Hi, we want a laser welding robot for job shops that make stainless boxes and frames: a robot arm with a welding head, plus a positioner that tilts and turns the work, all on one base. Figure on 120 a year, running two shifts indoors in fume and spatter. The parts and assembly should come in under 45,000 euros, without the laser source and the control cabinet.

The positioner takes 250 kg, with its centre of mass within 100 mm of the middle of the table face. It has to bring that face vertical to either side and give the work a full turn. Customers' fixtures need a table at least 450 mm across, with 12 mm DIN 650 T-slots on a 100 mm pitch. Keep the face below 750 mm so people can load it, and leave both long sides of the cell open for them. Bigger frames go on a bench 800 mm high, so the beam must point straight down there at 1.7 m from the arm's swivel axis. Some buyers will fit their own tools: 25 kg, centre of mass within 80 mm of the middle of the tool face. Their tool face is fixed: 50 bore, 62 pilot, eight M4 on a 56 circle, and a 4 mm pin.

The laser is a 3 kW fibre source with a QBH plug, and its fibre mustn't be bent tighter than 150 mm radius. Seams have gaps up to 0.5 mm, and the spot should return to within 0.2 mm. Whatever the spatter fouls must be swappable at the cell without realigning anything. We get 200 V three-phase, with 4 kW for the drives, and argon at 0.5 bar. The floor patch is 2.1 x 0.9 m, not counting leads, and the whole thing must stay under 1,000 kg.

---

## What the loads ask

The work weighs 250 × 9.81 = 2,450 N. A customer's tool weighs 245 N, and our own head should come to about 12 kg. The worst cases are:

- the arm stretched level with the 25 kg tool
- the table vertical with the full load, its centre 100 mm out from the face
- the beam 1.7 m out over the bench

The links are 760 mm from shoulder to elbow and √(795² + 200²) = 820 mm from elbow to wrist centre, with the shoulder 150 mm ahead of the swivel. Over the bench the wrist is 420 mm above the shoulder, so it reaches √(1,580² − 420²) = 1,523 mm forward. Adding the shoulder's 150 and the head's 215 puts the beam at 1.89 m.

## Choices that shape the cell

| Choice | Taken | Alternative, and why it loses |
|---|---|---|
| Tilt axis | along the cell, in line with the arm | Across the cell, a bearing drum would stand on each loading side. |
| Table support | both ends | On one end, work centred 100 mm off the middle puts 2,450 × 0.35 = 860 N m of bending into the tilt reducer's bearings. |
| Swivel motor | beside the axis, hollow reducer | A coaxial motor blocks the centre, where six leads rise through a 50 mm pipe. |
| Lower arm | aluminium, about 16 kg | Iron with the same walls weighs about 43 kg and adds 27 × 9.81 × 0.32 = 85 N m at the shoulder, some 40% of its spare torque. |
| Fibre | outside, arching over the forearm | Inside, it must turn from the forearm to the flange within 100 mm, against a bend of 150. |
| Head | beside the flange axis, 215 mm ahead | In line, the head would have to hang 250 mm lower to keep its fibre receiver clear of the flange. |

## Eight drives, three with the same motor

The cost aim favours few part numbers. J1, E1 and E2 share one 1.8 kW motor. J1 and E2 share a hollow reducer, and J2 and E1 use the same size of cycloidal reducer. Arm masses below are estimates.

| Axis | Worst steady load, N m | Rated / peak, N m |
|---|---|---|
| J1 swivel | none from gravity | 980 / 2,400 |
| J2 shoulder | about 1,170 | 1,370 / 3,060 |
| J3 elbow | about 410 | 545 / 1,400 |
| J4 roll | 245 × 0.18 = 44, plus the wrist's own few N m | 70 / 190 |
| J5 bend | 245 × 0.18 = 44, plus the wrist's own few N m | 52 / 96 |
| J6 flange | own head: 12 × 9.81 × 0.215 = 25 | 32 / 64 |
| E1 tilt | about 980 | 1,160 / 2,700 |
| E2 table | 2,450 × 0.1 = 245 | 980 / 2,400 |

The J2 figure is tool 432, wrist 78, forearm 191, elbow with feeder 417 and lower arm 50. For E1, the work gives 2,450 × 0.325 = 797, and table, faceplate and E2 reducer add about 180. The housing lies round the tilt axis and adds little.

J1's reducer carries the arm on its own main bearing, bought for a moment of 3,920 N m; J2's peak is 3,060, and the arm's weight and inertia at the shoulder add to that, so the full moment has to be worked out against the 3,920 before release. Twelve M12 12.9 screws hold the lower arm at J2 by friction: 12 × 48 kN × 0.15 × 0.062 m = 5,350 N m.

## A wrist that keeps its bore and its aim

The J5 and J6 motors lie crosswise in the forearm and drive belts in its two cheeks. This leaves the 50 mm bore through flange and wrist open for a customer's lines. In the J4 pipe those lines share the space with four motor leads.

J6 turns the corner through a bevel pair and a 28:64 spur pair. Both sit ahead of a 15:1 cycloidal unit, which divides their play. Each mesh has 0.08 mm, so the beam sees (0.08/32 + 0.08/10 × 28/64)/15 × 215, under 0.1 mm. With the spur pair last, its play alone would be 0.08/32 × 215 = 0.54 mm. Shims set the bevels' mounting distances.

## A table that tilts to vertical

The tilt axis is 425 mm above the floor and the table face 225 above that. At 90° the table's corners, 292 mm from its centre, still clear the floor by 133 mm. The housing passes the bed with more than 40 mm to spare.

The E1 reducer's output is bolted from the motor's side, because the housing covers its front. At the other end, the tail bearing's carrier has no pilot. It finds the axis on its trunnion and is then screwed tight, so two bores cut from opposite sides don't strain the reducer.

## A spot that bridges a gap

A 0.5° glass wedge spins in the beam and leads the focus round a circle: 0.45 × 0.0087 × 250 = 1 mm radius. A 27:54 belt drives it. The 2 mm track and 1.2 mm filler wire cover the 0.5 mm gap. With the weave off, the wedge parks at one known angle, and that spot is the tool point, 20 mm below the tip.

The cover glass takes the spatter. It sits in a drawer held by one knurled screw, and seal, glass and retaining ring all lie below the drawer's top face. Dowels align the optics, and neither nozzle nor wire guide moves when the glass is changed. The wire arm is dowelled to the side of the glass holder, 2 mm clear of the nozzle, and a pocket under its foot sets the guide's aim. Purge air keeps fume out. The brief lists neither clean compressed air nor the cooling water that the fibre receiver needs, so the buyer has to be asked for both. Argon enters under the drawer and leaves through the tip.

## Pieces for 120 a year

A lower arm milled from solid needs a 987 × 270 × 133 mm block, 96 kg for a 16 kg part. Dies would have few parts to pay for them. Sand casting suits the number and the price, and asks for 1° draft and 3 mm of stock on machined faces.

| Pieces | Material | Process |
|---|---|---|
| Foot, turret, positioner frame, tilting housing | cast iron | sand-cast, milled |
| Lower arm, elbow, forearm, wrist body, motor hood | A356 | sand-cast, milled |
| Base plates, column, pedestal top | S235 | laser- or plasma-cut, sawn tube |
| Table, faceplate | S235 | plasma-cut, ground, milled |
| Most covers, duct | DC01 | laser-cut, bent where needed |
| Cheek covers | 5052-H32 | laser-cut |
| Spur wheels, pinions, short shaft | 16MnCr5 | turned, hobbed, case-hardened |
| J6 ring gear | 42CrMo4 | turned, hobbed last so the thin rim stays round |
| Tool flange | 42CrMo4 | turned, drilled |
| Trunnions, tail carrier | C45 | turned |
| Head housings | 6061-T6 | milled or turned, anodised |
| Nozzle tip | copper | turned |

The base is two plates keyed by a dovetail. The pedestal is welded to one. Nothing is welded to the other, so the seats under the positioner's feet stay in one plane.

Motors, reducers, bearings, bevels, belts, optics, wire feeder and sockets are bought.

## Leads and fibre

The arm's motor and encoder leads rise through the J1 pipe, and those for J3 to J6 climb outside the lower arm behind a sheet guard. Fibre and wire conduit come up through a 40 mm hole in the foot, wide enough for the fibre's plug, and loop to the turret. The fittings are split and the sleeves slit, so the fibre is laid in uncut. Its route is laid out for bends of about 150 mm or more.

## Building and servicing it

1. Anchor plates, base and duct; then the positioner, aligned and dowelled through its frame into its plate.
2. Turret, J1 reducer and foot as one group, then lower arm, elbow and forearm.
3. The wrist, built on the bench, goes between the forearm's cheeks.
4. The head is built in clean air, fitted, dressed and calibrated.

The wrist belts are reached under the cheek covers. Either encoder battery can be changed while the other keeps the count.

## Check against the brief

| Target | Verdict |
|---|---|
| 25 kg tool | inside every rated torque; J5 has only about 10% left and J2 15%, on estimated masses, so to be tested |
| 250 kg work | met, about 980 of 1,160 N m at the tilt |
| Beam at 1.7 m over the bench | met, 1.89 m |
| Table, T-slots | met, 500 mm across, 12 mm slots at 100 |
| Face below 750 mm | met, 650 mm |
| Vertical both ways, full turn | met, ±90° and ±200° |
| Long sides open | met by the machine itself; the guard round it must have its loading doors there |
| Tool face, QBH plug | met, 50 bore, 62 pilot, eight M4 on a 56 circle and a 4 mm pin; the head has a 3 kW QBH receiver |
| Fibre bend of 150 mm | missed as laid out; the route's centreline keeps to about 150 mm, but the fibre can lie up to (44 − 8)/2 = 18 mm nearer the inside of its conduit, and the arm moves it. Before release the conduit's bends need a centreline of at least 150 + 18 = 168 mm, which makes its loops taller, and the bare bends in the turret and at the elbow, drawn at 150, need some to spare; all have to be tested with the arm moving |
| Spot within 0.2 mm | to be tested; the play of J6's bevel and spur pairs alone takes under 0.1 |
| 0.5 mm gaps | to be tested |
| Fouled part swapped without realigning | met for cover glass, screwed tip and nozzle; the wire arm stands on the glass holder, because on the nozzle its guide would have to be aimed again after each change. A new guide has 0.1 mm of play in its pocket, and between its rounded corners the plate's flat is 23 − 2 × 3 = 17 mm long, so at the weld, 69 mm away, the wire moves by up to 0.1/17 × 69 = 0.4 mm; the 2 mm track leaves the 1.2 mm wire (2 − 1.2)/2 = 0.4 to either side, with nothing to spare. So every guide, the first one too, is held turned the same way against the pocket's walls while its nut is tightened, which keeps this play out of a change. How well the bent tubes of spare guides repeat is to be tested |
| 200 V, 4 kW | voltage met; the motors' ratings add up to 9.8 kW but don't all peak together. J1 to J3 do in a fast move, and their ratings alone come to 1.8 + 2.2 + 1.1 = 5.1 kW, so the controller has to cap the drives' total at 4 kW from the first run, which slows such moves; the model gives each amplifier its own limit, but no such cap yet; the running load is to be tested |
| Argon at 0.5 bar | flow to be tested |
| 2.1 × 0.9 m | met by the machine, 1.81 × 0.78 m parked; the guard needs floor outside the patch, which is still to be agreed with the buyer |
| Under 1,000 kg | estimated 870 kg, to be weighed |
| Two shifts in fume and spatter | not shown; the lives of reducers, bearings, belts and moving leads have to be worked out for that duty, and seals and sleeves tested in it |
| 45,000 euros | not costed; shared drives, sand castings and bent sheet serve it, but parts and assembly must be priced before release |

Trade-offs I accept:

- The outside dress makes the controller narrow the ranges of J1 and the wrist.
- The dovetail has 0.3 mm of play, so arm and positioner must be calibrated again after a move.
- The height indicator's beam clears the nozzle tip by only 1.3 mm.

## If the controller fails

A fault in the controller could drive the arm or the loaded table into someone beside the cell, within normal travel or past its ends, which the controller alone holds. Before release cell and bench need a guard round them that also stops the laser beam and its reflections, with loading doors whose switches cut drives and laser, and J1, J2, J3 and E1 need hard stops, worked out for the moving masses at full speed; the model that follows shows neither, and it still has the fibre's bends at about 150 mm.

design.py (build123d, millimetres) builds the pieces and their assembly, and ends with product, the parts list, where each made piece names the folder of its shop programs. Part 1 of 6:

FILE: design.py
"""Fibre laser welding cell: six-axis hollow-wrist arm, welding head and tilt-rotate positioner on one base."""

import functools
import math
from bisect import bisect
from collections import defaultdict
from itertools import accumulate
from typing import NamedTuple

from build123d import *


# ---------------------------------------------------------------- axes
FOOT_Z = 380  # top of the pedestal
SHOULDER_AHEAD, SHOULDER_UP = 150, 505
LOWER_ARM, ELBOW_UP, FOREARM, FLANGE_DOWN = 760, 200, 795, 100
BEAM_AHEAD = 215  # beam axis in front of J6
TABLE_AHEAD, TILT_Z, TABLE_UP = 1060, 425, 225

FOOT = Vector(0, 0, FOOT_Z)
SHOULDER = FOOT + (0, -SHOULDER_AHEAD, SHOULDER_UP)
ELBOW = SHOULDER + (0, 0, LOWER_ARM)
WRIST = ELBOW + (0, -FOREARM, ELBOW_UP)
HEAD = WRIST + (0, -BEAM_AHEAD, -FLANGE_DOWN)
TILT = Vector(0, -TABLE_AHEAD, TILT_Z)
X, Y, Z = Vector(1, 0, 0), Vector(0, 1, 0), Vector(0, 0, 1)
SIDE, FRONT = Plane.YZ, Plane.XZ

# ---------------------------------------------------------------- shop sizes
DRAFT = 1.0  # degrees, on cast walls; the small fillets where two cast bodies meet are left out
STOCK = 3  # on cast faces that are machined
FIT = 0.04  # off the diameter of a pilot
RUN = 0.05  # a side, between running faces
K5 = 0.005  # on the diameter of a small bearing's journal
P6 = 0.02  # on the diameter of a locating pin's shank
TIGHT = 0.01  # off a small bearing's seat (twice over 50), and off the keyway of a pressed key
PITCH = {3: 0.5, 4: 0.7, 5: 0.8, 6: 1, 8: 1.25, 10: 1.5, 12: 1.75, 16: 2, 20: 2.5, 25: 1.5}
TAP_DRILL = {3: 2.5, 4: 3.3, 5: 4.2, 6: 5, 8: 6.8, 10: 8.5, 12: 10.2, 16: 14, 20: 17.5, 25: 23.5}
CLEARANCE = {3: 3.4, 4: 4.5, 5: 5.5, 6: 6.6, 8: 9, 10: 11, 12: 13.5, 16: 18}
COUNTERBORE = {3: 6.5, 4: 8, 5: 10, 6: 11, 8: 15, 10: 18, 12: 20}
CAP_HEAD = {3: (5.5, 2.5), 4: (7, 3), 5: (8.5, 4), 6: (10, 5), 8: (13, 6), 10: (16, 8), 12: (18, 10), 16: (24, 14)}  # ISO 4762: across, key
BUTTON_HEAD = {4: (7.6, 2.2, 2.5), 5: (9.5, 2.75, 3), 6: (10.5, 3.3, 4), 8: (14, 4.4, 5)}  # ISO 7380: across, high, key
HEXAGON = {5: (8, 3.5, 4.7), 8: (13, 5.3, 6.8), 10: (16, 6.4, 8.4), 12: (18, 7.5, 10.8), 16: (24, 10, 14.8), 20: (30, 12.5, 18)}  # ISO 4017 and 4032: flats, head, nut
FINE_PITCH, CLINCH = {10: 1, 16: 1.5}, {4: (5.4, 7.9), 5: (6.4, 8.7)}  # bulkhead threads; self-clinching nuts: hole, body
WASHER = {10: (10.5, 20, 2), 12: (13, 24, 2.5)}  # ISO 7089: bore, across, thick
SHEET, SHEET_BEND = 2, 2.5
PLATE_CHAMFER = 2  # on the cut edges of base and pedestal


def evenly(count, start=0.0):
    return tuple(start + 360 * k / count for k in range(count))


class Reducer(NamedTuple):
    """z = 0 is the back of the case's flange, +z points to the output."""
    pilot: float
    back: float
    flange_d: float
    flange_t: float
    front: float
    case_pcd: float
    case_m: int
    case_angles: tuple
    out_d: float
    out_z: float
    out_pcd: float
    out_m: int
    out_angles: tuple
    hub: float  # bore of the output, in which the input runs
    motor: float  # the motor's face lies so far behind the flange
    through: bool = False  # the output's screws pass through it from the motor's side


HOLLOW = Reducer(200, 18, 250, 22, 48, 228, 12, evenly(8, 22.5), 168, 56, 140, 12, evenly(8), 80, 68)  # J1 and E2
LARGE = Reducer(182, 25, 222, 22, 45, 202, 10, evenly(12, 15), 154, 53, 124, 12, evenly(12, 15), 42, 50)  # J2
TILTING = LARGE._replace(through=True)  # E1
SMALL = Reducer(130, 20, 160, 18, 36, 146, 6, evenly(16, 11.25), 108, 43, 82, 10, evenly(10, 18), 42, 87)  # J3
ROLL = Reducer(118, 20, 150, 14, 20, 136, 6, evenly(8, 22.5), 104, 26, 86, 6, (-28, 0, 28, 152, 180, 208), 70, 85)  # J4
THROUGH_GRIP, OUTPUT_DOWEL = 60, 8


class Servo(NamedTuple):
    """z = 0 is the mounting face, +z points along the shaft."""
    frame: float
    flange: float
    stator: float
    brake: float
    encoder: float
    pilot: float
    pilot_t: float
    pcd: float
    screw: int
    shaft: float
    shaft_length: float


SERVO_2200 = Servo(130, 12, 122, 30, 26, 110, 6, 145, 8, 22, 44)  # J2
SERVO_1800 = Servo(130, 12, 104, 30, 26, 110, 6, 145, 8, 22, 44)  # J1, E1, E2
SERVO_1100 = Servo(130, 12, 64, 24, 24, 110, 6, 145, 8, 22, 44)  # J3
SERVO_400 = Servo(60, 7, 78, 30, 22, 50, 3, 70, 5, 14, 48)  # J4
SERVO_300 = Servo(60, 7, 62, 26, 20, 50, 2.5, 70, 4, 8, 22)  # J5
SERVO_TWIST = SERVO_300._replace(stator=72)  # J6
WRIST_SERVOS = {-1: SERVO_300, 1: SERVO_TWIST}  # by the cheek that they drive in


class Spur(NamedTuple):
    module: float
    wheel: int
    pinion: int
    width: float
    at: float  # the wheel lies on the reducer's input so far behind the flange
    bore: float
    pcd: float
    screw: int

    @property
    def distance(self):
        return self.module * (self.wheel + self.pinion) / 2


HOLLOW_SPUR = Spur(2, 84, 24, 16, 28, 72, 90, 6)
ROLL_SPUR = Spur(1.5, 56, 34, 12, 36, 60, 69, 3)
PIPE_D, PIPE_BORE, PIPE_PCD = 56, 50, 94  # cable pipes of J1 and E2
PIPE_SEAL, PIPE_SEAL_AT, ROLL_PIPE_D = (PIPE_D, 72, 8), -49, 54
SEAL_LEAD = (1.2, 20)  # depth and angle of the taper on a tube that enters its seal against the lip
BEVEL_MODULE, BEVEL_TEETH, BEVEL_FACE = 1, 20, 4.5  # a mitre pair
RING_MODULE, RING_PINION, RING_WHEEL = 1, 28, 64
BACKLASH, FINE_BACKLASH = 0.08, 0.04
BEND_RATIO, TWIST_RATIO = 80, 15  # the last stage of J5, a strain-wave unit, and of J6, a cycloidal one
SHORT_SHAFT_X = RING_MODULE * (RING_PINION + RING_WHEEL) / 2
BELT_PITCH, BELT_WIDTH, BELT_THICK, BELT_X = 3, 9, 1.5, 74.5  # 3MGT
BEND_TEETH, TWIST_TEETH = (28, 28), (28, 28)
JOURNAL, CARTRIDGE_D, SHAFT_BEARING = 10, 26, (10, 19, 5)  # the J6 short shaft
PINION_BEARING, NOSE_BEARING, PINION_SEAT_X, NOSE_SEAT_X = (10, 26, 8), (6, 12, 4), 62, 27.5  # either side of the J6 bevel pinion
NOSE_FLOAT = 0.5  # between the nose bearing and the floor of its seat, so that the shim alone places the pinion

# ---------------------------------------------------------------- base
ANCHOR_T, BASE_T = 20, 20
BASE_Z = ANCHOR_T + BASE_T
ANCHOR_SIZE, ANCHOR_X = (180, 165), 265
ANCHOR_YS = (-1347, -783, -178, 178)
ANCHOR_BOLT_X, ANCHOR_BOLT_PITCH = 335, 120
HOLD_X, HOLD_PITCH = 277, 122  # hold-down bolt and jack screw on each anchor plate
BASE_HALF, BASE_WAIST = 305, 128
COLUMN, COLUMN_WALL, COLUMN_R = 380, 12, 28
PEDESTAL_T, PEDESTAL_STOCK, PEDESTAL_HALF, PEDESTAL_CUT = 28, 2, (280, 222), 35
SEAT_DEPTH, SEAT_HALF, SEAT_Y = 1.5, 255, (252, 374)  # milled under the positioner's feet
BASE_SEAM, BASE_KEY, KEY_PLAY = -660, (60, 78, 34), 0.3  # under the duct, a dovetail keys the positioner's plate to the robot's, so that each fits the gantry
DUCT_HALF, DUCT_Z, DUCT_Y = 246, 150, (-684, -270)
HUMP_HALF, HUMP_Z, HUMP_FLANGE = 130, 226, 22

# ---------------------------------------------------------------- positioner, about the crossing of its axes
BED_Z = BASE_Z - SEAT_DEPTH - TILT_Z
BED_HALF, BED_TOP, FRAME_WALL = 124, -300, 13
NEAR_FACE, NEAR_BACK, NEAR_R = -377, -276, (131, 145)
FAR_FRONT, FAR_FACE, FAR_R, FAR_END = 214, 345, 152, 478
PAD_HALF, PAD_Y, PAD_T = 250, (272, 364), 30
PAD_BOLT = (225, 320)
TAIL_BEARING, TAIL_Y, TAIL_BOSS = (80, 125, 22), -288, -268
CARRIER_D, CARRIER_FLANGE, CARRIER_PCD, CARRIER_Y = 140, (184, 12), 162, -310  # the tail bearing's carrier, and the face that it is screwed to
CARRIER_PLAY, CARRIER_LENGTH = 0.5, 26  # a side, in its screw holes, and twice that in the frame; how far it reaches into the frame
CRADLE_GRIP = (180, 18)  # a true round, cut with the reducer's pilot, that holds the tilting housing while its tail is bored
CRADLE_R, CRADLE_HALF, CRADLE_BOTTOM, CRADLE_TOP = 190, (204, 145), -148, 152
FACEPLATE_D, FACEPLATE_T = 400, 29
TABLE, TABLE_CUT, TABLE_T, SLOT_PITCH = 500, 100, 39, 100
T_SLOT = (12, 20, 8, 20)  # DIN 650: mouth, foot, height of the foot, depth
TABLE_SCREWS = [*((186, a) for a in (22.5, 67.5, 202.5, 247.5)), (180, 135), (180, 315), *((80, a) for a in evenly(4, 22.5))]

# ---------------------------------------------------------------- arm
FOOT_SQUARE, FOOT_BOLTS, FOOT_PLATE, FOOT_R, FOOT_HEIGHT, FOOT_WALL = 375, 335, 22, 200, 165, 12
BOX_HALF, BOX_END, BOX_HEIGHT = 146, 312, 138
SWIVEL_Z, DISC_R, DISC_Z = 175, 229, 169
SWIVEL_MOTOR_ANGLE = 45
SHOULDER_R, SHOULDER_X, SHOULDER_SEAM = 135, -70, -104
COVER_X, COVER_Y, COVER_Z = 174, (-222, 166), (294, 577)
ELBOW_R, ELBOW_X, ELBOW_SEAM = 96, -52, -82
ROLL_R, ROLL_Y, ROLL_FRONT, ROLL_REAR = 86, -265, -287, -195
HOOD_X, HOOD_Y, HOOD_Z, HOOD_T = 112, (-205, 40), (95, 289), 6
HOOD_TOP, HOOD_FOOT_Z, HOOD_FOOT_END = HOOD_Z[1] + HOOD_T, HOOD_Z[0] - HOOD_T, 66
FEEDER_SIZE, FEEDER_SLOPE, FEEDER_AT = (70, 96, 425), 33, (HOOD_X, -38, 335)
FORK_GAP, CHEEK_X, CHEEK_COVER_T, TIP_R = 66, 86, 5, 62
FOREARM_BASE = FOREARM + ROLL_Y - ROLL.out_z
BEND_MOTOR, TWIST_MOTOR, MOTOR_PAD_X = (402, 64), (300, 64), 63
WRIST_HALF, WRIST_ROOF, WRIST_SPLIT, WRIST_END, LUG_R = 64, -44, -73, -91, 47
WRIST_STEP, WRIST_BRIDGE = (-49, -56), -31  # x and z of the step under the fork's boss; top of the gear case between the lugs
BEND_UNIT_X, BEND_OUT_X, BEND_BOSS_X, BEND_PILOT = -62, -36, -51, 20
BEND_D, BEND_FLANGE, BEND_BACK = 86, (102, 6), 11  # body, flange and how far the J5 unit reaches behind its seat
BEND_UNIT_PCD, BEND_OUT_PCD, BEND_OUT_ANGLES = 94, 68, evenly(8, 90)[1:]
TWIST_D, TWIST_REAR_D, TWIST_OUT_Z, TWIST_SEAT_Z, TWIST_REAR_Z = 114, 90, -86, -60, -49  # the J6 unit
TWIST_PCD, TWIST_ANGLES, TWIST_OUT_PCD, TWIST_PILOT = 104, (30, 60, 120, 150, 210, 240, 300, 330), 72, 60
SLEEVE_SEAL, FLANGE_SEAL = (54, 62, 4), (85, 97, 4)  # above and below the J6 gear case
TOOL_BORE, TOOL_PILOT, TOOL_D, TOOL_PCD = 50, 62, 100, 56

# ---------------------------------------------------------------- planes, outlines and plain bodies
def facing(normal, origin, x_dir=None):
    """A face's plane; its x runs along world x, or along y where the face looks that way."""
    normal = Vector(normal)
    return Plane(Vector(origin), x_dir or (Y if abs(normal.X) > 0.9 else X), normal)


def spot(plane, u=0.0, v=0.0, w=0.0):
    return Plane(plane.from_local_coords((u, v, w)), plane.x_dir, plane.z_dir)


def turned_over(plane):
    return Plane(plane.origin, plane.x_dir, -plane.z_dir)


def polar(radius, angle):
    return radius * math.cos(math.radians(angle)), radius * math.sin(math.radians(angle))


def ring(plane, pcd, angles, w=0.0, over=False):
    """The mouths of a bolt circle, w above the plane."""
    mouths = [spot(plane, *polar(pcd / 2, a), w) for a in angles]
    return [turned_over(m) for m in mouths] if over else mouths


def about(plane, origin):
    """A plane of the product, in the coordinates of the piece that stands at origin."""
    return Plane(plane.origin - origin, plane.x_dir, plane.z_dir)


def outline(corners, plane=Plane.XY):
    """A face from corners (u, v), or (u, v, radius) where they are rounded."""
    points, stations, edges = [Vector(*c[:2]) for c in corners], [], []
    for k, corner in enumerate(corners):
        p, radius = points[k], corner[2] if len(corner) > 2 else 0
        a, b = (points[k - 1] - p).normalized(), (points[(k + 1) % len(points)] - p).normalized()
        half = math.acos(max(-1, min(1, a.dot(b)))) / 2
        back = radius / math.tan(half)
        stations.append((p + a * back, p + (a + b).normalized() * (radius / math.sin(half) - radius), p + b * back) if radius else (p,))
    for here, ahead in zip(stations, stations[1:] + stations[:1]):
        if len(here) == 3:
            edges.append(Edge.make_three_point_arc(*here))
        if (here[-1] - ahead[0]).length > 1e-6:
            edges.append(Edge.make_line(here[-1], ahead[0]))
    return upright(edges, plane)


def wrap(circles, plane=Plane.XY, inset=0.0):
    """The face inside a band that runs anticlockwise round circles (u, v, r); it passes inside those with a negative r."""
    circles, runs, edges = [(Vector(u, v), r - inset) for u, v, r in circles], [], []
    for (a, ra), (b, rb) in zip(circles, circles[1:] + circles[:1]):
        runs.append(math.atan2((b - a).Y, (b - a).X) - math.acos((ra - rb) / (b - a).length))
    for k, (centre, r) in enumerate(circles):
        sweep = (runs[k] - runs[k - 1]) % math.tau - (math.tau if r < 0 else 0)
        at = lambda c, radius, angle: c + Vector(math.cos(angle), math.sin(angle)) * radius
        edges.append(Edge.make_three_point_arc(*(at(centre, r, runs[k - 1] + sweep * f) for f in (0, 0.5, 1))))
        edges.append(Edge.make_line(at(centre, r, runs[k]), at(*circles[(k + 1) % len(circles)], runs[k])))
    return upright(edges, plane)


def upright(edges, plane):
    face = Face(Wire(edges))
    return plane * (face if face.normal_at().Z > 0 else -face)


def oblong(u0, u1, v0, v1, radius=0, plane=Plane.XY):
    return outline([(u0, v0, radius), (u1, v0, radius), (u1, v1, radius), (u0, v1, radius)], plane)


def disc(d, plane=Plane.XY):
    return plane * Face(Wire.make_circle(d / 2))


def mirrored(half):
    """Corners of the right half, from bottom to top, and the same on the left."""
    return [*half, *((-c[0], *c[1:]) for c in reversed(half) if c[0])]


def prism(face, height, taper=0.0, edge=0.0):
    """The face drawn out along its normal (against it for a negative height), with draft and a rounded far edge."""
    way = face.normal_at() * math.copysign(1, height)
    solid = Solid.extrude_taper(face if height > 0 else -face, way * abs(height), taper) if taper else Solid.extrude(face, way * abs(height))
    return solid.fillet(edge, max(solid.faces(), key=lambda f: f.center().dot(way)).edges()) if edge else solid


def slab(face, below, above, edge=0.0):
    """A cast body with draft both ways from its parting face."""
    return prism(face, above, DRAFT, edge).fuse(prism(face, -below, DRAFT, edge))


def roofed(solid, y0, y1, parting=SIDE):
    """A round boss that lies along y in the parting, with draft on its ends."""
    span = (y0, y1, -400, 400) if parting == SIDE else (-400, 400, y0, y1)
    return solid & slab(oblong(*span, 0, parting), 200, 200)


def block(x0, x1, y0, y1, z0, z1, radius=0):
    return prism(oblong(x0, x1, y0, y1, radius, Plane.XY.offset(z0)), z1 - z0)


def rod(d, z0, z1, plane=Plane.XY):
    return Solid.make_cylinder(d / 2, abs(z1 - z0), plane.offset(min(z0, z1)))


def lathed(profile, plane=Plane.XY):
    """A solid of revolution from corners (radius, z) or (radius, z, fillet)."""
    return plane * Solid.revolve(outline(profile, Plane.XZ), 360, Axis.Z)


def collar(bore_d, d, z0, z1, plane=Plane.XY):
    return lathed([(bore_d / 2, z0), (d / 2, z0), (d / 2, z1), (bore_d / 2, z1)], plane)


def polygon(flats, sides, plane=Plane.XY):
    return outline([polar(flats / 2 / math.cos(math.pi / sides), a) for a in evenly(sides, 0 if sides == 6 else 180 / sides)], plane)


def joined(first, *others):
    return first.fuse(*others) if others else first


# ---------------------------------------------------------------- sculpted bodies
def cross_section(x, y0, y1, z0, z1, powers, slope):
    """The outline across X at x, widest at z = 0; a power of 2 is an ellipse, 6 nearly square. Both halves lean in by slope."""
    y, half, edges = (y0 + y1) / 2, (y1 - y0) / 2, []
    for high, power in zip((z1, z0), powers):
        lean = min(slope * abs(high), 0.6 * half)
        turns = [k * math.pi / 400 for k in range(401)]
        rise = [abs(math.sin(t)) ** (2 / power) if 0 < k < 400 else 0 for k, t in enumerate(turns)]
        fine = [Vector(x, y + (half - lean * r) * math.copysign(abs(math.cos(t)) ** (2 / power), math.cos(t)), high * r) for t, r in zip(turns, rise)]
        run = [0, *accumulate((b - a).length for a, b in zip(fine, fine[1:]))]
        spots = [(bisect(run, s := run[-1] * k / 16) - 1, s) for k in range(1, 16)]
        points = [fine[0], *(fine[i] + (fine[i + 1] - fine[i]) * ((s - run[i]) / (run[i + 1] - run[i])) for i, s in spots), fine[-1]]
        ways = [Vector(0, -lean, way * high).normalized() * (run[-1] / 16) for way in (1, -1)]
        edges.append(Edge.make_spline(points, ways, parameters=list(range(17)), scale=False))
    return Wire(edges)


def even_rows(rows, count):
    """Rows at even steps, on curves that pass through the given ones and never overshoot them."""
    steps = [b[0] - a[0] for a, b in zip(rows, rows[1:])]
    rates = [[(v - u) / h for u, v in zip(a, b)] for a, b, h in zip(rows, rows[1:], steps)]
    slopes = [rates[0], *([2 * p * q / (p + q) if p * q > 0 else 0 for p, q in zip(a, b)] for a, b in zip(rates, rates[1:])), rates[-1]]
    for i in range(count):
        s, k = i * sum(steps) / (count - 1), 0
        while k < len(steps) - 1 and s > steps[k]:
            s, k = s - steps[k], k + 1
        t, h = s / steps[k], steps[k]
        yield [(1 + 2 * t) * (1 - t) ** 2 * a + t * (1 - t) ** 2 * h * p + t * t * (3 - 2 * t) * b + t * t * (t - 1) * h * q for a, b, p, q in zip(rows[k], rows[k + 1], slopes[k], slopes[k + 1])]


def sculpted(rows, powers, plane, wall=0.0):
    """A smooth solid along the plane's X through rows (x, y0, y1, z0, z1); with a wall, the room inside it."""
    rows = [(x, y0 + wall, y1 - wall, z0 + wall, z1 - wall) for x, y0, y1, z0, z1 in rows]
    return Solid.make_loft([plane * cross_section(*r, powers, math.tan(math.radians(2 * DRAFT))) for r in even_rows(rows, 14)])


# ---------------------------------------------------------------- machined features
class Feature(NamedTuple):
    """What a machine cuts into a blank: "skim", "bore", "drill", "tap", "ream", "spotface" or "chamfer"; or a sheet's "fold"."""
    kind: str
    plane: Plane
    d: float
    depth: float
    more: dict


class Record:
    """A piece's shape before its machined features, and the list of those."""
    current = None

    def __init__(self):
        self.blank, self.features = None, []


def piece(make):
    """Builds a piece once, and keeps its record with it."""
    @functools.cache
    @functools.wraps(make)
    def built(*sizes):
        Record.current = record = Record()
        part = make(*sizes)
        record.blank = record.blank or part
        built.records[sizes] = record
        return part
    built.records = {}
    return built


def machine(part, features, tools):
    Record.current.blank = Record.current.blank or part.part
    Record.current.features += features
    add(tools, mode=Mode.SUBTRACT)


def skim(part, face, height=STOCK + 5):
    """Machines away what stands above the face."""
    machine(part, [Feature("skim", Plane(face), 0, height, {"face": face})], [prism(face, height)])


def bore(part, plane, d, depth, lead=0.0):
    """A round pocket or seat; one with a lead-in is a fit."""
    mouth = [(d / 2, -lead), (d / 2 + lead, 0)] if lead else [(d / 2, 0)]
    machine(part, [Feature("bore", plane, d, depth, {"lead": lead})], [lathed([(0, -depth), (d / 2, -depth), *mouth, (0, 0)], plane)])


def chamfer_rim(part, way, windows=False):
    """Takes the cut edge off the outline of the plate's face that looks that way."""
    face = max((f for f in part.faces() if f.normal_at().dot(way) > 0.999), key=lambda f: f.area)
    rim = face if windows else Face(face.outer_wire())
    Record.current.blank = Record.current.blank or part.part
    Record.current.features.append(Feature("chamfer", Plane(face), 0, PLATE_CHAMFER, {"face": rim}))
    chamfer(face.edges() if windows else face.outer_wire().edges(), PLATE_CHAMFER)


def drill_shape(d, depth, through):
    return [(0, -depth - (0 if through else 0.3 * d)), (d / 2, -depth)]


def drilled(part, mouths, d, depth, through=True, kind="drill"):
    tools = [lathed([*drill_shape(d, depth, through), (d / 2, 0), (0, 0)], m) for m in mouths]
    machine(part, [Feature(kind, m, d, depth, {"through": through}) for m in mouths], tools)


def spotfaced(part, seats, d, height):
    """Flat seats for screw heads, cut from height above them."""
    machine(part, [Feature("spotface", s.offset(height), d, height, {}) for s in seats], [rod(d, 0, height, s) for s in seats])


def screw_holes(part, seats, m, grip, sunk=0.0):
    """Clearance holes under the screws' heads, with counterbores if the heads are sunk."""
    if sunk:
        spotfaced(part, seats, COUNTERBORE[m], sunk)
    drilled(part, seats, CLEARANCE[m], grip)


def tapped(part, mouths, m, depth, through=False):
    core, deeper = TAP_DRILL[m], depth + 2 * PITCH[m]
    tip = [(0, -depth)] if through else [*drill_shape(core, deeper, False), (core / 2, -depth)]
    tools = [lathed([*tip, (m / 2, -depth), (m / 2, 0), (0, 0)], mouth) for mouth in mouths]
    machine(part, [Feature("tap", mouth, m, depth, {"through": through}) for mouth in mouths], tools)


def grease_ports(part, mouths, wall):
    """M8 for a gun's nipple or a plug, through the wall of a gear case."""
    drilled(part, mouths, TAP_DRILL[8], wall)
    tapped(part, mouths, 8, 11)


def shifted(path, by):
    """An open polyline moved to its left."""
    points = [Vector(*p) for p in path]
    lefts = [Z.cross((b - a).normalized()) for a, b in zip(points, points[1:])]
    return [tuple(p + (m + n) * (by / (1 + m.dot(n))))[:2] for p, m, n in zip(points, lefts[:1] + lefts, lefts + lefts[-1:])]


def folded(plane, path, width, t=SHEET, radius=SHEET_BEND):
    """Sheet bent along parallel lines: its section runs through path with the metal on the left, and it is width long along the plane's normal."""
    lefts = [(Vector(*b) - Vector(*a)).cross(Vector(*c) - Vector(*b)).Z > 0 for a, b, c in zip(path, path[1:], path[2:])]
    side = lambda points, outer: [points[0], *((*p, radius + t * (left == outer)) for p, left in zip(points[1:], lefts)), points[-1]]
    Record.current.features.append(Feature("fold", plane, t, width, {"path": path, "radius": radius}))
    return prism(outline(side(path, True) + side(shifted(path, t), False)[::-1], plane), width)


def involute(module, teeth, plane=Plane.XY, turn=0.0, backlash=BACKLASH):
    """A spur gear's face, 20 degrees, with a tooth on the plane's x turned by turn."""
    pitch_r, pressure = module * teeth / 2, math.radians(20)
    base, root, tip = pitch_r * math.cos(pressure), pitch_r - 1.25 * module, pitch_r + module
    unwound = lambda r: math.tan(a := math.acos(min(1, base / r))) - a
    thick = module * math.pi / 2 - backlash
    half = lambda r: math.degrees(thick / (2 * pitch_r) + unwound(pitch_r) - unwound(r))
    low, edges = max(base, root), []
    for a in evenly(teeth, turn):
        rising, falling = ([Vector(*polar(r, a + side * half(r))) for r in (low, (low + tip) / 2, tip)] for side in (-1, 1))
        foot, heel, ahead = (Vector(*polar(root, b)) for b in (a - half(low), a + half(low), a + 360 / teeth - half(low)))
        edges += [Edge.make_three_point_arc(*rising), Edge.make_line(rising[2], falling[2]), Edge.make_three_point_arc(*falling[::-1]), Edge.make_line(heel, ahead)]
        if low > root:
            edges += [Edge.make_line(foot, rising[0]), Edge.make_line(falling[0], heel)]
    return upright(edges, plane)


# ---------------------------------------------------------------- where the drives sit, in the product's coordinates
J1 = facing(-Z, FOOT + (0, 0, SWIVEL_Z), Vector(*polar(1, SWIVEL_MOTOR_ANGLE)))
J2 = facing(-X, SHOULDER + (SHOULDER_X, 0, 0))
J3 = facing(-X, ELBOW + (ELBOW_X, 0, 0))
J4 = facing(-Y, ELBOW + (0, ROLL_Y, ELBOW_UP), -X)
E1 = facing(-Y, TILT + (0, FAR_FRONT + 2 * LARGE.flange_t, 0), -Z)
E2 = facing(Z, TILT + (0, 0, TABLE_UP - TABLE_T - FACEPLATE_T + 4 - HOLLOW.out_z), -X)


def case_circle(unit, at, w=0.0):
    return ring(at, unit.case_pcd, unit.case_angles, w)


def output_circle(unit, at, w=0.0):
    return ring(at, unit.out_pcd, unit.out_angles, unit.out_z + w)


def motor_face(unit, at, spur=None):
    face = spot(at, spur.distance if spur else 0, 0, -unit.motor)
    return Plane(face.origin, face.y_dir, face.z_dir) if spur else face


def motor_circle(servo, face, w=0.0):
    """Seen from the motor's side."""
    return ring(face, servo.pcd, evenly(4, 45), -w, over=True)


def reducer_seat(part, unit, at):
    """The pilot bore and bolt circle that take a reducer's case."""
    bore(part, at, unit.pilot, unit.back + 1, lead=1)
    tapped(part, case_circle(unit, at), unit.case_m, max(14, 2 * unit.case_m))


def output_dowel(unit, at, w=0.0):
    """Clocks a link on a reducer's output."""
    return ring(at, unit.out_pcd, (0,), unit.out_z + w)


def output_seat(part, unit, at, grip, recess=4, sunk=0.0):
    """The pilot recess and screw holes of a link on a reducer's output."""
    bore(part, turned_over(at.offset(unit.out_z - recess)), unit.out_d, recess, lead=1)
    if unit.through:
        tapped(part, [turned_over(m) for m in output_circle(unit, at)], unit.out_m, grip, through=True)
    else:
        screw_holes(part, output_circle(unit, at, grip), unit.out_m, grip, sunk)


def motor_seat(part, servo, face, depth):
    bore(part, turned_over(face), servo.pilot, servo.pilot_t + 1, lead=0.5)
    tapped(part, motor_circle(servo, face), servo.screw, depth)


def hollow_drive_room(at):
    """The cored gear case behind a hollow reducer."""
    pinion = spot(at, HOLLOW_SPUR.distance)
    return joined(lathed([(0, -90), (31, -90), (31, -48), (90, -48, 4), (90, -16), (97, -16), (97, 30), (0, 30)], at),
                  rod(60, -90, -21, pinion), rod(SERVO_1800.pilot - 2 * STOCK, -90, -HOLLOW.motor + 4, pinion))


def hollow_drive_ports(at, back, angles):
    """For grease, in and out, on the back of the gear case."""
    return ring(at, 140, angles, -back, over=True)


def hollow_drive_seats(part, at, pad):
    """pad: half the width of the motor's face."""
    back = turned_over(at.offset(-HOLLOW.motor))
    skim(part, disc(262, at))
    reducer_seat(part, HOLLOW, at)
    skim(part, oblong(-pad, pad, -pad, pad, 10, spot(back, HOLLOW_SPUR.distance)))
    motor_seat(part, SERVO_1800, motor_face(HOLLOW, at, HOLLOW_SPUR), 15)
    bore(part, at.offset(PIPE_SEAL_AT + 1), PIPE_SEAL[1], PIPE_SEAL[2] + 1, lead=0.5)


# ---------------------------------------------------------------- foot
def foot_bolts(z):
    return [facing(Z, (i * FOOT_BOLTS / 2, j * FOOT_BOLTS / 2, z)) for i in (-1, 1) for j in (-1, 1)]


def connector_screws(w=0.0):
    return [facing(Y, (x, BOX_END + w, z)) for x in (-134, 0, 134) for z in (10, BOX_HEIGHT - 10)]


@functools.cache
def foot_body():
    bottom, half = Plane.XY.offset(-STOCK), FOOT_SQUARE / 2
    deck = SWIVEL_Z - HOLLOW.out_z
    cup = lathed([(0, deck + 7), (94, deck + 7), (96, deck - 6, 4), (FOOT_R - 16, deck - 6, 6), (FOOT_R - 14, FOOT_HEIGHT + 1), (0, FOOT_HEIGHT + 1)])
    return joined(prism(oblong(-half, half, -half, half, 16, bottom), FOOT_PLATE + STOCK, 2 * DRAFT, 3),
                  prism(disc(2 * FOOT_R, bottom), FOOT_HEIGHT + STOCK, DRAFT, 3),
                  prism(oblong(-BOX_HALF, BOX_HALF, 60, BOX_END + 5, 6, bottom), BOX_HEIGHT + STOCK, DRAFT, 4)).cut(cup)


UNDER_DECK = SWIVEL_Z - HOLLOW.out_z - 22


@functools.cache
def foot_room():
    """Open below and behind."""
    return joined(lathed([(0, -20), (FOOT_R - FOOT_WALL, -20), (FOOT_R - FOOT_WALL - 2, UNDER_DECK, 8), (56, UNDER_DECK), (56, 150), (0, 150)]),
                  prism(oblong(-BOX_HALF + 22, BOX_HALF - 22, 20, 88, 8, facing(-Y, (0, 100, 0))), -130),
                  prism(oblong(-BOX_HALF + 22, BOX_HALF - 22, 19, BOX_HEIGHT - 19, 8, facing(-Y, (0, FOOT_R + 2, 0))), -140))


@piece
def make_foot():
    at = about(J1, FOOT)
    with BuildPart() as part:
        add(foot_body())
        add(foot_room(), mode=Mode.SUBTRACT)
        skim(part, oblong(-260, 260, -380, 260, plane=facing(-Z, (0, 0, 0))))
        skim(part, disc(230, turned_over(at.offset(HOLLOW.out_z - 4))))
        skim(part, oblong(-170, 170, -170, 30, plane=facing(Y, (0, BOX_END, 0))))
        output_seat(part, HOLLOW, at, 20, sunk=3)
        drilled(part, foot_bolts(FOOT_PLATE), CLEARANCE[16], FOOT_PLATE)
        drilled(part, foot_dowels(FOOT_PLATE), 12, FOOT_PLATE, kind="ream")
        tapped(part, connector_screws() + conduit_screws() + fibre_gland_screws(), 5, 11)
        bore(part, conduit_foot(1), FIBRE_WAY, 24)
        bore(part, fibre_gland(), FIBRE_WAY, 22)
        drilled(part, [zero_pin()], 10, 9, through=False, kind="ream")
    return part.part


FIBRE_AT, FIBRE_WAY, FIBRE_D, LINER_D = (-10, 270), 40, 8, 6  # straight up through the connector box, wide enough for the fibre's plug
FIBRE_LANE, LINER_LANE = (-2, -10), (8, -7)


def conduit_foot(w=0.0):
    return facing(Z, (*FIBRE_AT, BOX_HEIGHT + w))


def fibre_gland(w=0.0):
    return facing(-Z, (*FIBRE_AT, -w))


def fibre_gland_screws(w=0.0):
    return [spot(fibre_gland(w), u) for u in (-34, 34)]


def conduit_screws(w=0.0):
    return [spot(conduit_foot(w), u) for u in (-34, 34)]


def zero_pin(w=0.0):
    """Under the turret's rim; the zero of J1 is set against it."""
    return facing(-Y, (0, 2.5 - FOOT_R - w, 142))


def foot_dowels(z):
    return [facing(Z, (-172, y, z)) for y in (-130, 130)]


# ---------------------------------------------------------------- turret
SHOULDER_YZ = (-SHOULDER_AHEAD, SHOULDER_UP)
TROUGH = (-245, -140, 40, 240, 303)  # outer x, from y to y, bottom, top
COVER_POSTS, COVER_STAY, RIM_Z, DECK_Z, STAY_BOSS_Z = (-92, 136), (-40, 70), 193, 232, 256
TOWER_WALL, TOWER_FOOT = 14, (185, 252)  # the wall round the scoop; radius and height from which the tower flares
SCOOP = [(*SHOULDER_YZ, SHOULDER_R - TOWER_WALL), (-310, 246, -130 - TOWER_WALL), (-150, 236, 4), (200, 236, 4), (200, 620, 4)]


def trough_screws(w=0.0):
    return [facing(Z, (x, y, TROUGH[4] + w)) for x in (TROUGH[0] + 9, -128) for y in (TROUGH[1] + 9, TROUGH[2] - 9)]


def turret_cover_screws(w=0.0):
    return [facing(X, (COVER_X - SHEET + w, y, COVER_Z[0] + 12)) for y in COVER_POSTS]


def swivel_ports():
    return hollow_drive_ports(about(J1, FOOT), DECK_Z - SWIVEL_Z, (78, 135))


def shoulder_ports():
    """In the boss under the J2 motor."""
    return [facing(way, SHOULDER - FOOT + way * 99 + X * (SHOULDER_X + 41)) for way in (Z, Y)]


def rim_holes():
    return ring(Plane.XY.offset(RIM_Z), 2 * DISC_R - 30, (-60, -35))


def turret_bowl(r, z):
    """The tower stands on the deck within the radius r, and flares out above z."""
    return lathed([(0, 190), (r, 190), (r, z, 12), (r + 150, z + 130), (r + 150, 700), (0, 700)])


@functools.cache
def turret_body():
    at, left = about(J1, FOOT), SHOULDER_SEAM - STOCK
    profile = [(*SHOULDER_YZ, SHOULDER_R), (-310, 246, -130), (-168, 222, 10), (50, 228, 10)]
    cheek = outline([(left, 200), (158, 200), (158, 312, 8), (84, 398, 300), (26, 464, 200), (-10, 536, 200), (-44, 606, 100), (-48, 660), (left, 660)], FRONT.offset(-200))
    scoop = prism(wrap(SCOOP, SIDE.offset(-46)), 260) & turret_bowl(TOWER_FOOT[0] - TOWER_WALL, TOWER_FOOT[1] + 4)
    hollow = outline([(-160, 244, 8), (38, 244, 8), (8, 385, 8), (-140, 352, 100), (-206, 366, 8)], SIDE.offset(-72))
    tower = (prism(wrap(profile, SIDE.offset(left)), 280) & prism(cheek, 520) & turret_bowl(*TOWER_FOOT)).cut(scoop, prism(hollow, -60))
    rim = [(0, DISC_Z - STOCK), (DISC_R, DISC_Z - STOCK), (DISC_R - 0.5, RIM_Z, 5), (201, RIM_Z, 5), (199, 214, 6), (187, 216, 4), (186, DECK_Z), (0, DECK_Z)]
    front_wall = lathed([(150, 225), (186.5, 225), (186, 262, 3), (160, 262, 5), (160, 240, 5), (150, 240)]) & block(-200, 200, -200, -50, 200, 300)
    ledges = [prism(disc(64, facing(Z, (*polar(174, a), 226))), 34, 6, 5) for a in (-63, -132)]
    motor_boss = lathed([(0, -LARGE.motor - STOCK), (98, -LARGE.motor - STOCK, 4), (99, -33, 2), (113, -33, 3), (114, -20), (0, -20)], about(J2, FOOT))
    gear_roof = prism(wrap([(0, 0, 44), (HOLLOW_SPUR.distance, 0, 82)], turned_over(at.offset(-35))), HOLLOW.motor + STOCK - 35, DRAFT)
    trough = block(TROUGH[0], -66, TROUGH[1], TROUGH[2], TROUGH[3] - 14, TROUGH[4] + STOCK, 14)
    posts = [prism(oblong(COVER_X - 28, COVER_X + 3.5, y - 16, y + 16, 10, Plane.XY.offset(RIM_Z - 4)), COVER_Z[0] + 28 - RIM_Z, DRAFT) for y in COVER_POSTS]
    screw_bosses = [prism(disc(20, m), 20, 3 * DRAFT, 2) for m in ring(about(J2, FOOT), LARGE.case_pcd, LARGE.case_angles, -22, over=True)]
    stay_boss = prism(disc(34, facing(Z, (*COVER_STAY, DECK_Z - 4))), STAY_BOSS_Z - DECK_Z + 4, 5)
    top_lug = block(left + 4, -64, -SHOULDER_AHEAD - 16, -SHOULDER_AHEAD + 16, SHOULDER_UP + 120, SHOULDER_UP + SHOULDER_R + 28, 3)
    return joined(lathed(rim), tower, front_wall, motor_boss, gear_roof, trough, top_lug, stay_boss, *posts, *ledges, *screw_bosses)


@functools.cache
def turret_room():
    """Gear cases, the lightening ring underneath and the cable way to the trough."""
    shoulder = lathed([(0, -70), (52, -70), (52, -29), (88, -29, 3), (88, STOCK), (112, STOCK), (113, 50), (0, 50)], about(J2, FOOT))
    under = lathed([(0, 150), (188, 150), (187, 200, 5), (172, 216, 5), (136, 216, 6), (134, SWIVEL_Z - STOCK), (0, SWIVEL_Z - STOCK)])
    under = under.cut(rod(176, 188, 230, spot(Plane.XY, *polar(HOLLOW_SPUR.distance, SWIVEL_MOTOR_ANGLE))))
    trough = block(TROUGH[0] + 16, -136, TROUGH[1] + 16, TROUGH[2] - 16, TROUGH[3], 330, 12)
    tunnel = prism(oblong(-90, 10, 246, 292, 12, SIDE.offset(-150)), 112)
    window = prism(oblong(-30, 30, 240, 266, 8, FRONT.offset(140)), 60)
    return [shoulder, joined(under, hollow_drive_room(about(J1, FOOT))), joined(trough, tunnel), window]


@piece
def make_turret():
    at = about(J2, FOOT)
    with BuildPart() as part:
        add(turret_body())
        add(turret_room(), mode=Mode.SUBTRACT)
        skim(part, disc(2 * DISC_R + 60, facing(-Z, (0, 0, DISC_Z))))
        hollow_drive_seats(part, about(J1, FOOT), 66)
        skim(part, disc(2 * SHOULDER_R + 30, at.offset(SHOULDER_X - SHOULDER_SEAM)))
        bore(part, at.offset(SHOULDER_X - SHOULDER_SEAM), LARGE.flange_d + 10, SHOULDER_X - SHOULDER_SEAM)
        reducer_seat(part, LARGE, at)
        skim(part, disc(216, turned_over(motor_face(LARGE, at))))
        motor_seat(part, SERVO_2200, motor_face(LARGE, at), 15)
        skim(part, oblong(TROUGH[0] - 12, -119, TROUGH[1] - 12, TROUGH[2] + 12, 10, Plane.XY.offset(TROUGH[4])))
        for y in COVER_POSTS:
            skim(part, oblong(y - 30, y + 30, COVER_Z[0] - 6, COVER_Z[0] + 40, 10, SIDE.offset(COVER_X - SHEET)))
        tapped(part, trough_screws(), 5, 10)
        tapped(part, turret_cover_screws(), 6, 12)
        tapped(part, [facing(Z, (*COVER_STAY, STAY_BOSS_Z))], 8, 18)
        tapped(part, rim_holes(), 8, 12)
        tapped(part, swivel_ports(), 8, 9, through=True)
        grease_ports(part, shoulder_ports(), 48)
    return part.part


# ---------------------------------------------------------------- lower arm, about J2
ARM_ROWS = [(30, -166, -112, -122, 116), (130, -184, -113, -78, 94), (220, -204, -126, -43, 88), (300, -214, -140, -35, 89), (420, -215, -144, -35, 92),
            (520, -208, -139, -38, 92), (620, -184, -120, -55, 88), (700, -152, -100, -68, 78), (745, -144, -97, -72, 72)]
ARM_POWERS, ARM_WALL, ARM_PLANE = (7, 4.5), 14, Plane((0, 0, 0), Z, Y)
ARM_WINDOWS, ARM_WINDOW_Y, ARM_WINDOW_D = (300, 461), 28, 56
ARM_RIM_D, ARM_RIM_X = 84, -166  # inside each window; with it the edge sees under 40 MPa at the rated torque of J1
HUB_FACES = ((-106, -172), (-85, -150))  # inner and outer face at J2 and at J3
HUB_WALL, HUB_FILLET = 12, 6  # round each hub's dish; from there a cone of 45 degrees runs out to the rim and takes the beam's side load
ARM_GRIP, ARM_LUG_Y = 25, (-25, 70)
GUIDE_PAD_X, GUIDE_ZS, GUIDE_YS = -218, (285, 405), (-2, 62)


def guide_screws(w=0.0):
    return [facing(-X, (GUIDE_PAD_X - w, y, z)) for y in GUIDE_YS for z in GUIDE_ZS]


def user_bosses():
    """Tapped seats for the user's own dress, front and rear."""
    return [facing(way, (-170, y, z)) for way, y in ((-Y, -42), (Y, 97)) for z in GUIDE_ZS]


def buffer_seat():
    return facing(Y, (-106, ARM_LUG_Y[1], 626))


def arm_hubs():
    """Each hub's reducer, the plane of that reducer, its radius, its faces and the grip of its screws."""
    return zip((LARGE, SMALL), (about(J2, SHOULDER), about(J3, SHOULDER)), (SHOULDER_R, 92), HUB_FACES, (ARM_GRIP, ARM_GRIP))


@functools.cache
def lower_arm_body():
    hubs = []
    for _, at, radius, (inner, outer), _ in arm_hubs():
        near, far = at.origin.X - inner - STOCK, at.origin.X - outer
        hubs.append(lathed([(0, near - radius / 35), (radius, near), (radius, far - 14, 14), (radius - 32, far, 20), (0, far + 3)], at))
    pads = [slab(oblong(-STOCK - 1 + GUIDE_PAD_X, -196, -z - 13, -z + 13, 4, facing(Y, (0, 0, 0))), 16, 76, 3) for z in GUIDE_ZS]
    lug = slab(oblong(-140, -92, -650, -598, 5, facing(Y, (0, 0, 0))), -ARM_LUG_Y[0], ARM_LUG_Y[1], 4)
    bosses = [prism(disc(18, m.offset(-30)), 30, 2 * DRAFT, 2) for m in user_bosses()]
    zero_marks = [slab(oblong(-140, -111, -186, -144, 4, facing(Y, (0, 0, 0))), 22, 12, 3), prism(disc(18, facing(-Y, (-130, -50, 138))), 34, 2 * DRAFT, 3),
                  slab(oblong(-116, -94, 18 - LOWER_ARM, 36 - LOWER_ARM, 3, facing(Y, (0, 0, 0))), 100, 5, 2)]
    return joined(sculpted(ARM_ROWS, ARM_POWERS, ARM_PLANE), *hubs, *pads, lug, *bosses, *zero_marks)


@functools.cache
def lower_arm_room():
    """The two windows and the dished hubs."""
    axes = [facing(X, (0, ARM_WINDOW_Y, z)) for z in ARM_WINDOWS]
    windows = [rod(ARM_WINDOW_D, -180, -120, at) for at in axes]
    rims = [lathed([(0, ARM_RIM_X), (ARM_RIM_D / 2, ARM_RIM_X, 3), (ARM_RIM_D / 2 + 14, -135), (0, -135)], at) for at in axes]
    beam = sculpted(ARM_ROWS[1:-1], ARM_POWERS, ARM_PLANE, ARM_WALL) & block(-300, 0, -200, 200, 131, 655).cut(rod(2 * SHOULDER_R + 4, -300, 0, SIDE))
    dishes = []
    for unit, at, radius, _, grip in arm_hubs():
        dish, floor, face, rim, seat = unit.out_pcd / 2 + 18, unit.out_z + grip + 2, unit.front + 2, radius - 10, unit.out_d / 2 - 4
        boss = dish + HUB_WALL
        groove = [(rim, 0), (rim, face + rim - boss, HUB_FILLET), (boss, face), (seat, face)]
        web = [(seat, unit.out_z - STOCK), (26, unit.out_z - STOCK), (24, unit.out_z + 7, 3), (9.5, unit.out_z + 7), (9.5, floor)]
        dishes.append(lathed([(0, 0), *groove, *web, (dish, floor, 5), (dish + 3, 135), (0, 135)], at))
    return [joined(beam.cut(*rims), *windows), *dishes]


@piece
def make_lower_arm():
    with BuildPart() as part:
        add(lower_arm_body())
        add(lower_arm_room(), mode=Mode.SUBTRACT)
        for unit, at, radius, (inner, _), grip in arm_hubs():
            skim(part, disc(2 * radius + 8, facing(X, (inner, 0, at.origin.Z))))
            spotfaced(part, output_circle(unit, at, grip), WASHER[unit.out_m][1] + 2, 4)
            output_seat(part, unit, at, grip, unit.out_z - unit.front - 2)
            drilled(part, [turned_over(m) for m in output_dowel(unit, at)], OUTPUT_DOWEL, 13, through=False, kind="ream")
            drilled(part, [at.offset(unit.out_z + grip + 2)], 25, grip - 5, kind="ream")
        skim(part, oblong(-40, 100, -GUIDE_ZS[1] - 30, -GUIDE_ZS[0] + 30, 10, facing(-X, (GUIDE_PAD_X, 0, 0))))
        tapped(part, guide_screws(), 5, 9)
        tapped(part, [*user_bosses(), buffer_seat()], 6, 9)
    return part.part


# ---------------------------------------------------------------- elbow housing, about J3
ELBOW_PROFILE = [(0, 0, ELBOW_R - 1), (-150, 150, -46), (-216, 190, 16), (-266, 190, 16), (-262, 138, 20)]

NECK_RELIEF = (ROLL_REAR + 7, 115, 10)  # y, z and radius of the cast groove under the gear plate: the milled face runs out into it, and leaves no notch in the neck
CABLE_BOX = (-150, -283, -199, 112, 268)  # outer x, from y to y, bottom, top
GEAR_PLATE_SCREWS = [polar(74, a) for a in (65, 125, 180, 235, 295)]


def gear_plate_screws(at, w=0.0):
    return [turned_over(spot(at, u, v, ROLL_Y - ROLL_REAR - w)) for u, v in GEAR_PLATE_SCREWS]


def gear_plate_dowels(at, w=0.0):
    """They set the J4 mesh and centre the pipe's seal."""
    return [turned_over(spot(at, *polar(72, a), ROLL_Y - ROLL_REAR - w)) for a in (95, 265)]


def cable_box_screws(w=0.0):
    return [facing(-X, (CABLE_BOX[0] - w, y, z)) for y in (CABLE_BOX[1] + 11, CABLE_BOX[2] - 11) for z in (CABLE_BOX[3] + 11, CABLE_BOX[4] - 11)]


def harness_inlet():
    return facing(-Z, (-128, -241, CABLE_BOX[3] + 1.8))


def hood_screws(w=0.0):
    return [facing(Z, (x, y, HOOD_Z[1] + w)) for x in (-20, 20) for y in (-241, -217)]


def hood_foot_screws(w=0.0):
    """Behind the hood's rear wall, into a lug on the hub."""
    return [facing(Z, (x, HOOD_Y[1] + 14, HOOD_FOOT_Z + w)) for x in (-11, 21)]


def neck_plug():
    """Closes a spare way for the user's leads."""
    return facing(X, (33, -104, 58))


def elbow_ports():
    """Behind and under the hub of J3."""
    return [facing(way, way * ELBOW_R) for way in (Y, -Z)]


@functools.cache
def elbow_body():
    roll = about(J4, ELBOW)
    front, rear = ROLL_Y - ROLL_FRONT + STOCK, ROLL_Y - ROLL_REAR - STOCK
    barrel = roofed(lathed([(0, rear - 2), (ROLL_R - 2, rear - 2), (ROLL_R, rear + 20), (ROLL_R, front + 2), (0, front + 2)], roll), ROLL_Y - front - 1.5, ROLL_Y - rear + 1.5)
    hub = slab(disc(2 * ELBOW_R, SIDE), -ELBOW_SEAM + STOCK, SMALL.motor + ELBOW_X + STOCK, 2)
    neck = slab(wrap(ELBOW_PROFILE, SIDE), 52, 33, 10)
    box = slab(oblong(CABLE_BOX[1], CABLE_BOX[2] + 9, CABLE_BOX[3], CABLE_BOX[4], 12, SIDE), -CABLE_BOX[0] + STOCK, 10)
    pad = slab(oblong(-254, -200, ELBOW_UP, HOOD_Z[1] + STOCK, 4, SIDE), 34, 34, 3)
    lug = slab(oblong(HOOD_Y[1] - 1, HOOD_FOOT_END + 1, 58, HOOD_FOOT_Z + STOCK, 2, SIDE), 24, 34, 1.5)
    relief = wrap([NECK_RELIEF, (0, *NECK_RELIEF[1:])], SIDE)
    return joined(barrel, hub, neck, box, pad, lug).cut(*(prism(relief, far, -DRAFT) for far in (ROLL_R, CABLE_BOX[0] - 2 * STOCK)))


@functools.cache
def elbow_room():
    """Gear cases of J3 and J4, the pocket in the neck and the cable box."""
    roll, elbow = about(J4, ELBOW), about(J3, ELBOW)
    hub = lathed([(0, -110), (52, -110), (52, -72), (64, -62, 5), (62, STOCK), (81, STOCK), (81, 60), (0, 60)], elbow)
    gears = joined(lathed([(0, -100), (56, -100), (56, STOCK), (75, STOCK), (75, 50), (0, 50)], roll), rod(62, -100, -28, spot(roll, ROLL_SPUR.distance)))
    pocket = prism(outline([(-102, -18, 8), (-82, 78, 8), (-190, 78, 8)], SIDE.offset(20)), -100)
    box = prism(oblong(CABLE_BOX[1] + 19, CABLE_BOX[2] - 19, CABLE_BOX[3] + 12, CABLE_BOX[4] - 12, 10, SIDE.offset(-108)), -70)
    return [hub, gears, pocket, box]


@piece
def make_elbow():
    roll, elbow = about(J4, ELBOW), about(J3, ELBOW)
    with BuildPart() as part:
        add(elbow_body())
        add(elbow_room(), mode=Mode.SUBTRACT)
        for unit, at, radius, depth in ((SMALL, elbow, ELBOW_R, ELBOW_X - ELBOW_SEAM), (ROLL, roll, ROLL_R, ROLL_Y - ROLL_FRONT)):
            skim(part, disc(2 * radius + 20, at.offset(depth)))
            bore(part, at.offset(depth), unit.flange_d + 6, depth)
            reducer_seat(part, unit, at)
        skim(part, disc(2 * ELBOW_R + 20, turned_over(motor_face(SMALL, elbow))))
        motor_seat(part, SERVO_1100, motor_face(SMALL, elbow), 16)
        skim(part, oblong(-175, 110, -310, -NECK_RELIEF[1], 10, facing(Y, (0, ROLL_REAR, 0))), 30)
        tapped(part, gear_plate_screws(roll), 6, 14)
        drilled(part, gear_plate_dowels(roll), 6, 11, through=False, kind="ream")
        skim(part, oblong(-300, -175, -285, -95, 10, facing(-X, (CABLE_BOX[0], 0, 0))))
        tapped(part, cable_box_screws(), 5, 11)
        skim(part, oblong(-46, 46, -266, -180, 10, Plane.XY.offset(HOOD_Z[1])))
        skim(part, oblong(-40, 50, HOOD_Y[1] - PANEL_T, HOOD_FOOT_END + 14, 10, Plane.XY.offset(HOOD_FOOT_Z)))
        tapped(part, hood_screws() + hood_foot_screws(), 8, 13)
        tapped(part, [harness_inlet()], 25, 12, through=True)
        tapped(part, [neck_plug()], 16, 14, through=True)
        grease_ports(part, elbow_ports(), 34)
        drilled(part, [facing(Y, (-128, ROLL_REAR, 180))], 25, 26)
    return part.part


# ---------------------------------------------------------------- forearm, about the wrist centre
CHEEK = [(0, 0, TIP_R), (190, -338, -302), (466, -12, 22), (440, 62, 48), (222, 48, 60)]
CHEEK_SCREWS = [(-50, 25), (-44, -35), (30, -51), (100, -39), (170, -29), (270, -28), (370, -27), (472, -26), (480, 70), (390, 103.5), (240, 102), (105, 77)]
FLOOR_Z, LEAD_HATCH = (27, 33), (36, 324, 378)  # the motor room's floor; half the width of its hand hole, and from y to y
LEAD_XS, LEAD_DS = (-12, -4, 4, 12), (5, 6, 6, 5)  # the wrist motors' leads, side by side
GROMMET_HALF, GROMMET_Y, LEAD_CLAMP_Y, LEAD_CLAMP_Z = 19, 367, 412, -7


def cheek_screws(side, w=0.0):
    return [facing(X * side, (side * (CHEEK_X + w), y, z)) for y, z in CHEEK_SCREWS]


def wrist_motor_face(side):
    """The J6 motor drives in the right cheek, the J5 motor in the left; their sockets face each other, over the hand hole."""
    return facing(X * side, (side * MOTOR_PAD_X, *(TWIST_MOTOR if side > 0 else BEND_MOTOR)), Y * side)


def nose_holes():
    """On the right cheek, for the bracket that sets the zero of J5."""
    return [facing(Vector(0, *polar(1, a)), (FORK_GAP + 9, *polar(TIP_R - 1.3, a))) for a in (168, 180, 192)]


def tooling_holes():
    """Through both cheeks, for the fixture's screws; they are plugged afterwards."""
    return [facing(X * side, (side * (FORK_GAP + 6), y, -4)) for side in (-1, 1) for y in (270, 355, 440)]


def clip_holes():
    """Under the right cheek, for the user's cable clips."""
    y, z, r = CHEEK[1]
    return [facing(-Vector(0, *polar(1, a)), Vector(FORK_GAP + 9, y, z) + Vector(0, *polar(1.3 - r, a))) for a in (104, 97, 90)]


def lead_cover_screws(w=0.0):
    half, front, rear = LEAD_HATCH
    return [facing(-Z, (i * (half + 7), y, FLOOR_Z[0] - w)) for i in (-1, 1) for y in (front + 14, rear - 14)]


def lead_clamp_screws(z):
    return [facing(-Z, (i * 21, LEAD_CLAMP_Y, z)) for i in (-1, 1)]


def motor_plate_screws(side, w=0.0):
    return [spot(wrist_motor_face(side), u, v, w) for u in (-40, 40) for v in (-20, 20)]


@functools.cache
def forearm_body():
    cheeks = slab(wrap(CHEEK, SIDE), CHEEK_X + STOCK, CHEEK_X + STOCK)
    base = roofed(lathed([(0, -12), (ROLL_R - 3, -12), (ROLL_R - 3, 14, 4), (60, 40), (0, 42)], facing(-Y, (0, FOREARM_BASE, 0))), 0, FOREARM_BASE + STOCK + 5)
    pockets = []
    for side in (-1, 1):
        mouth = wrap(CHEEK, SIDE.offset(side * (CHEEK_X + STOCK + 1)), inset=12)
        pockets.append(prism(mouth, -side * (CHEEK_X + STOCK + 1 - FORK_GAP - 6), 2 * DRAFT))
    return joined(cheeks, base).cut(*pockets)
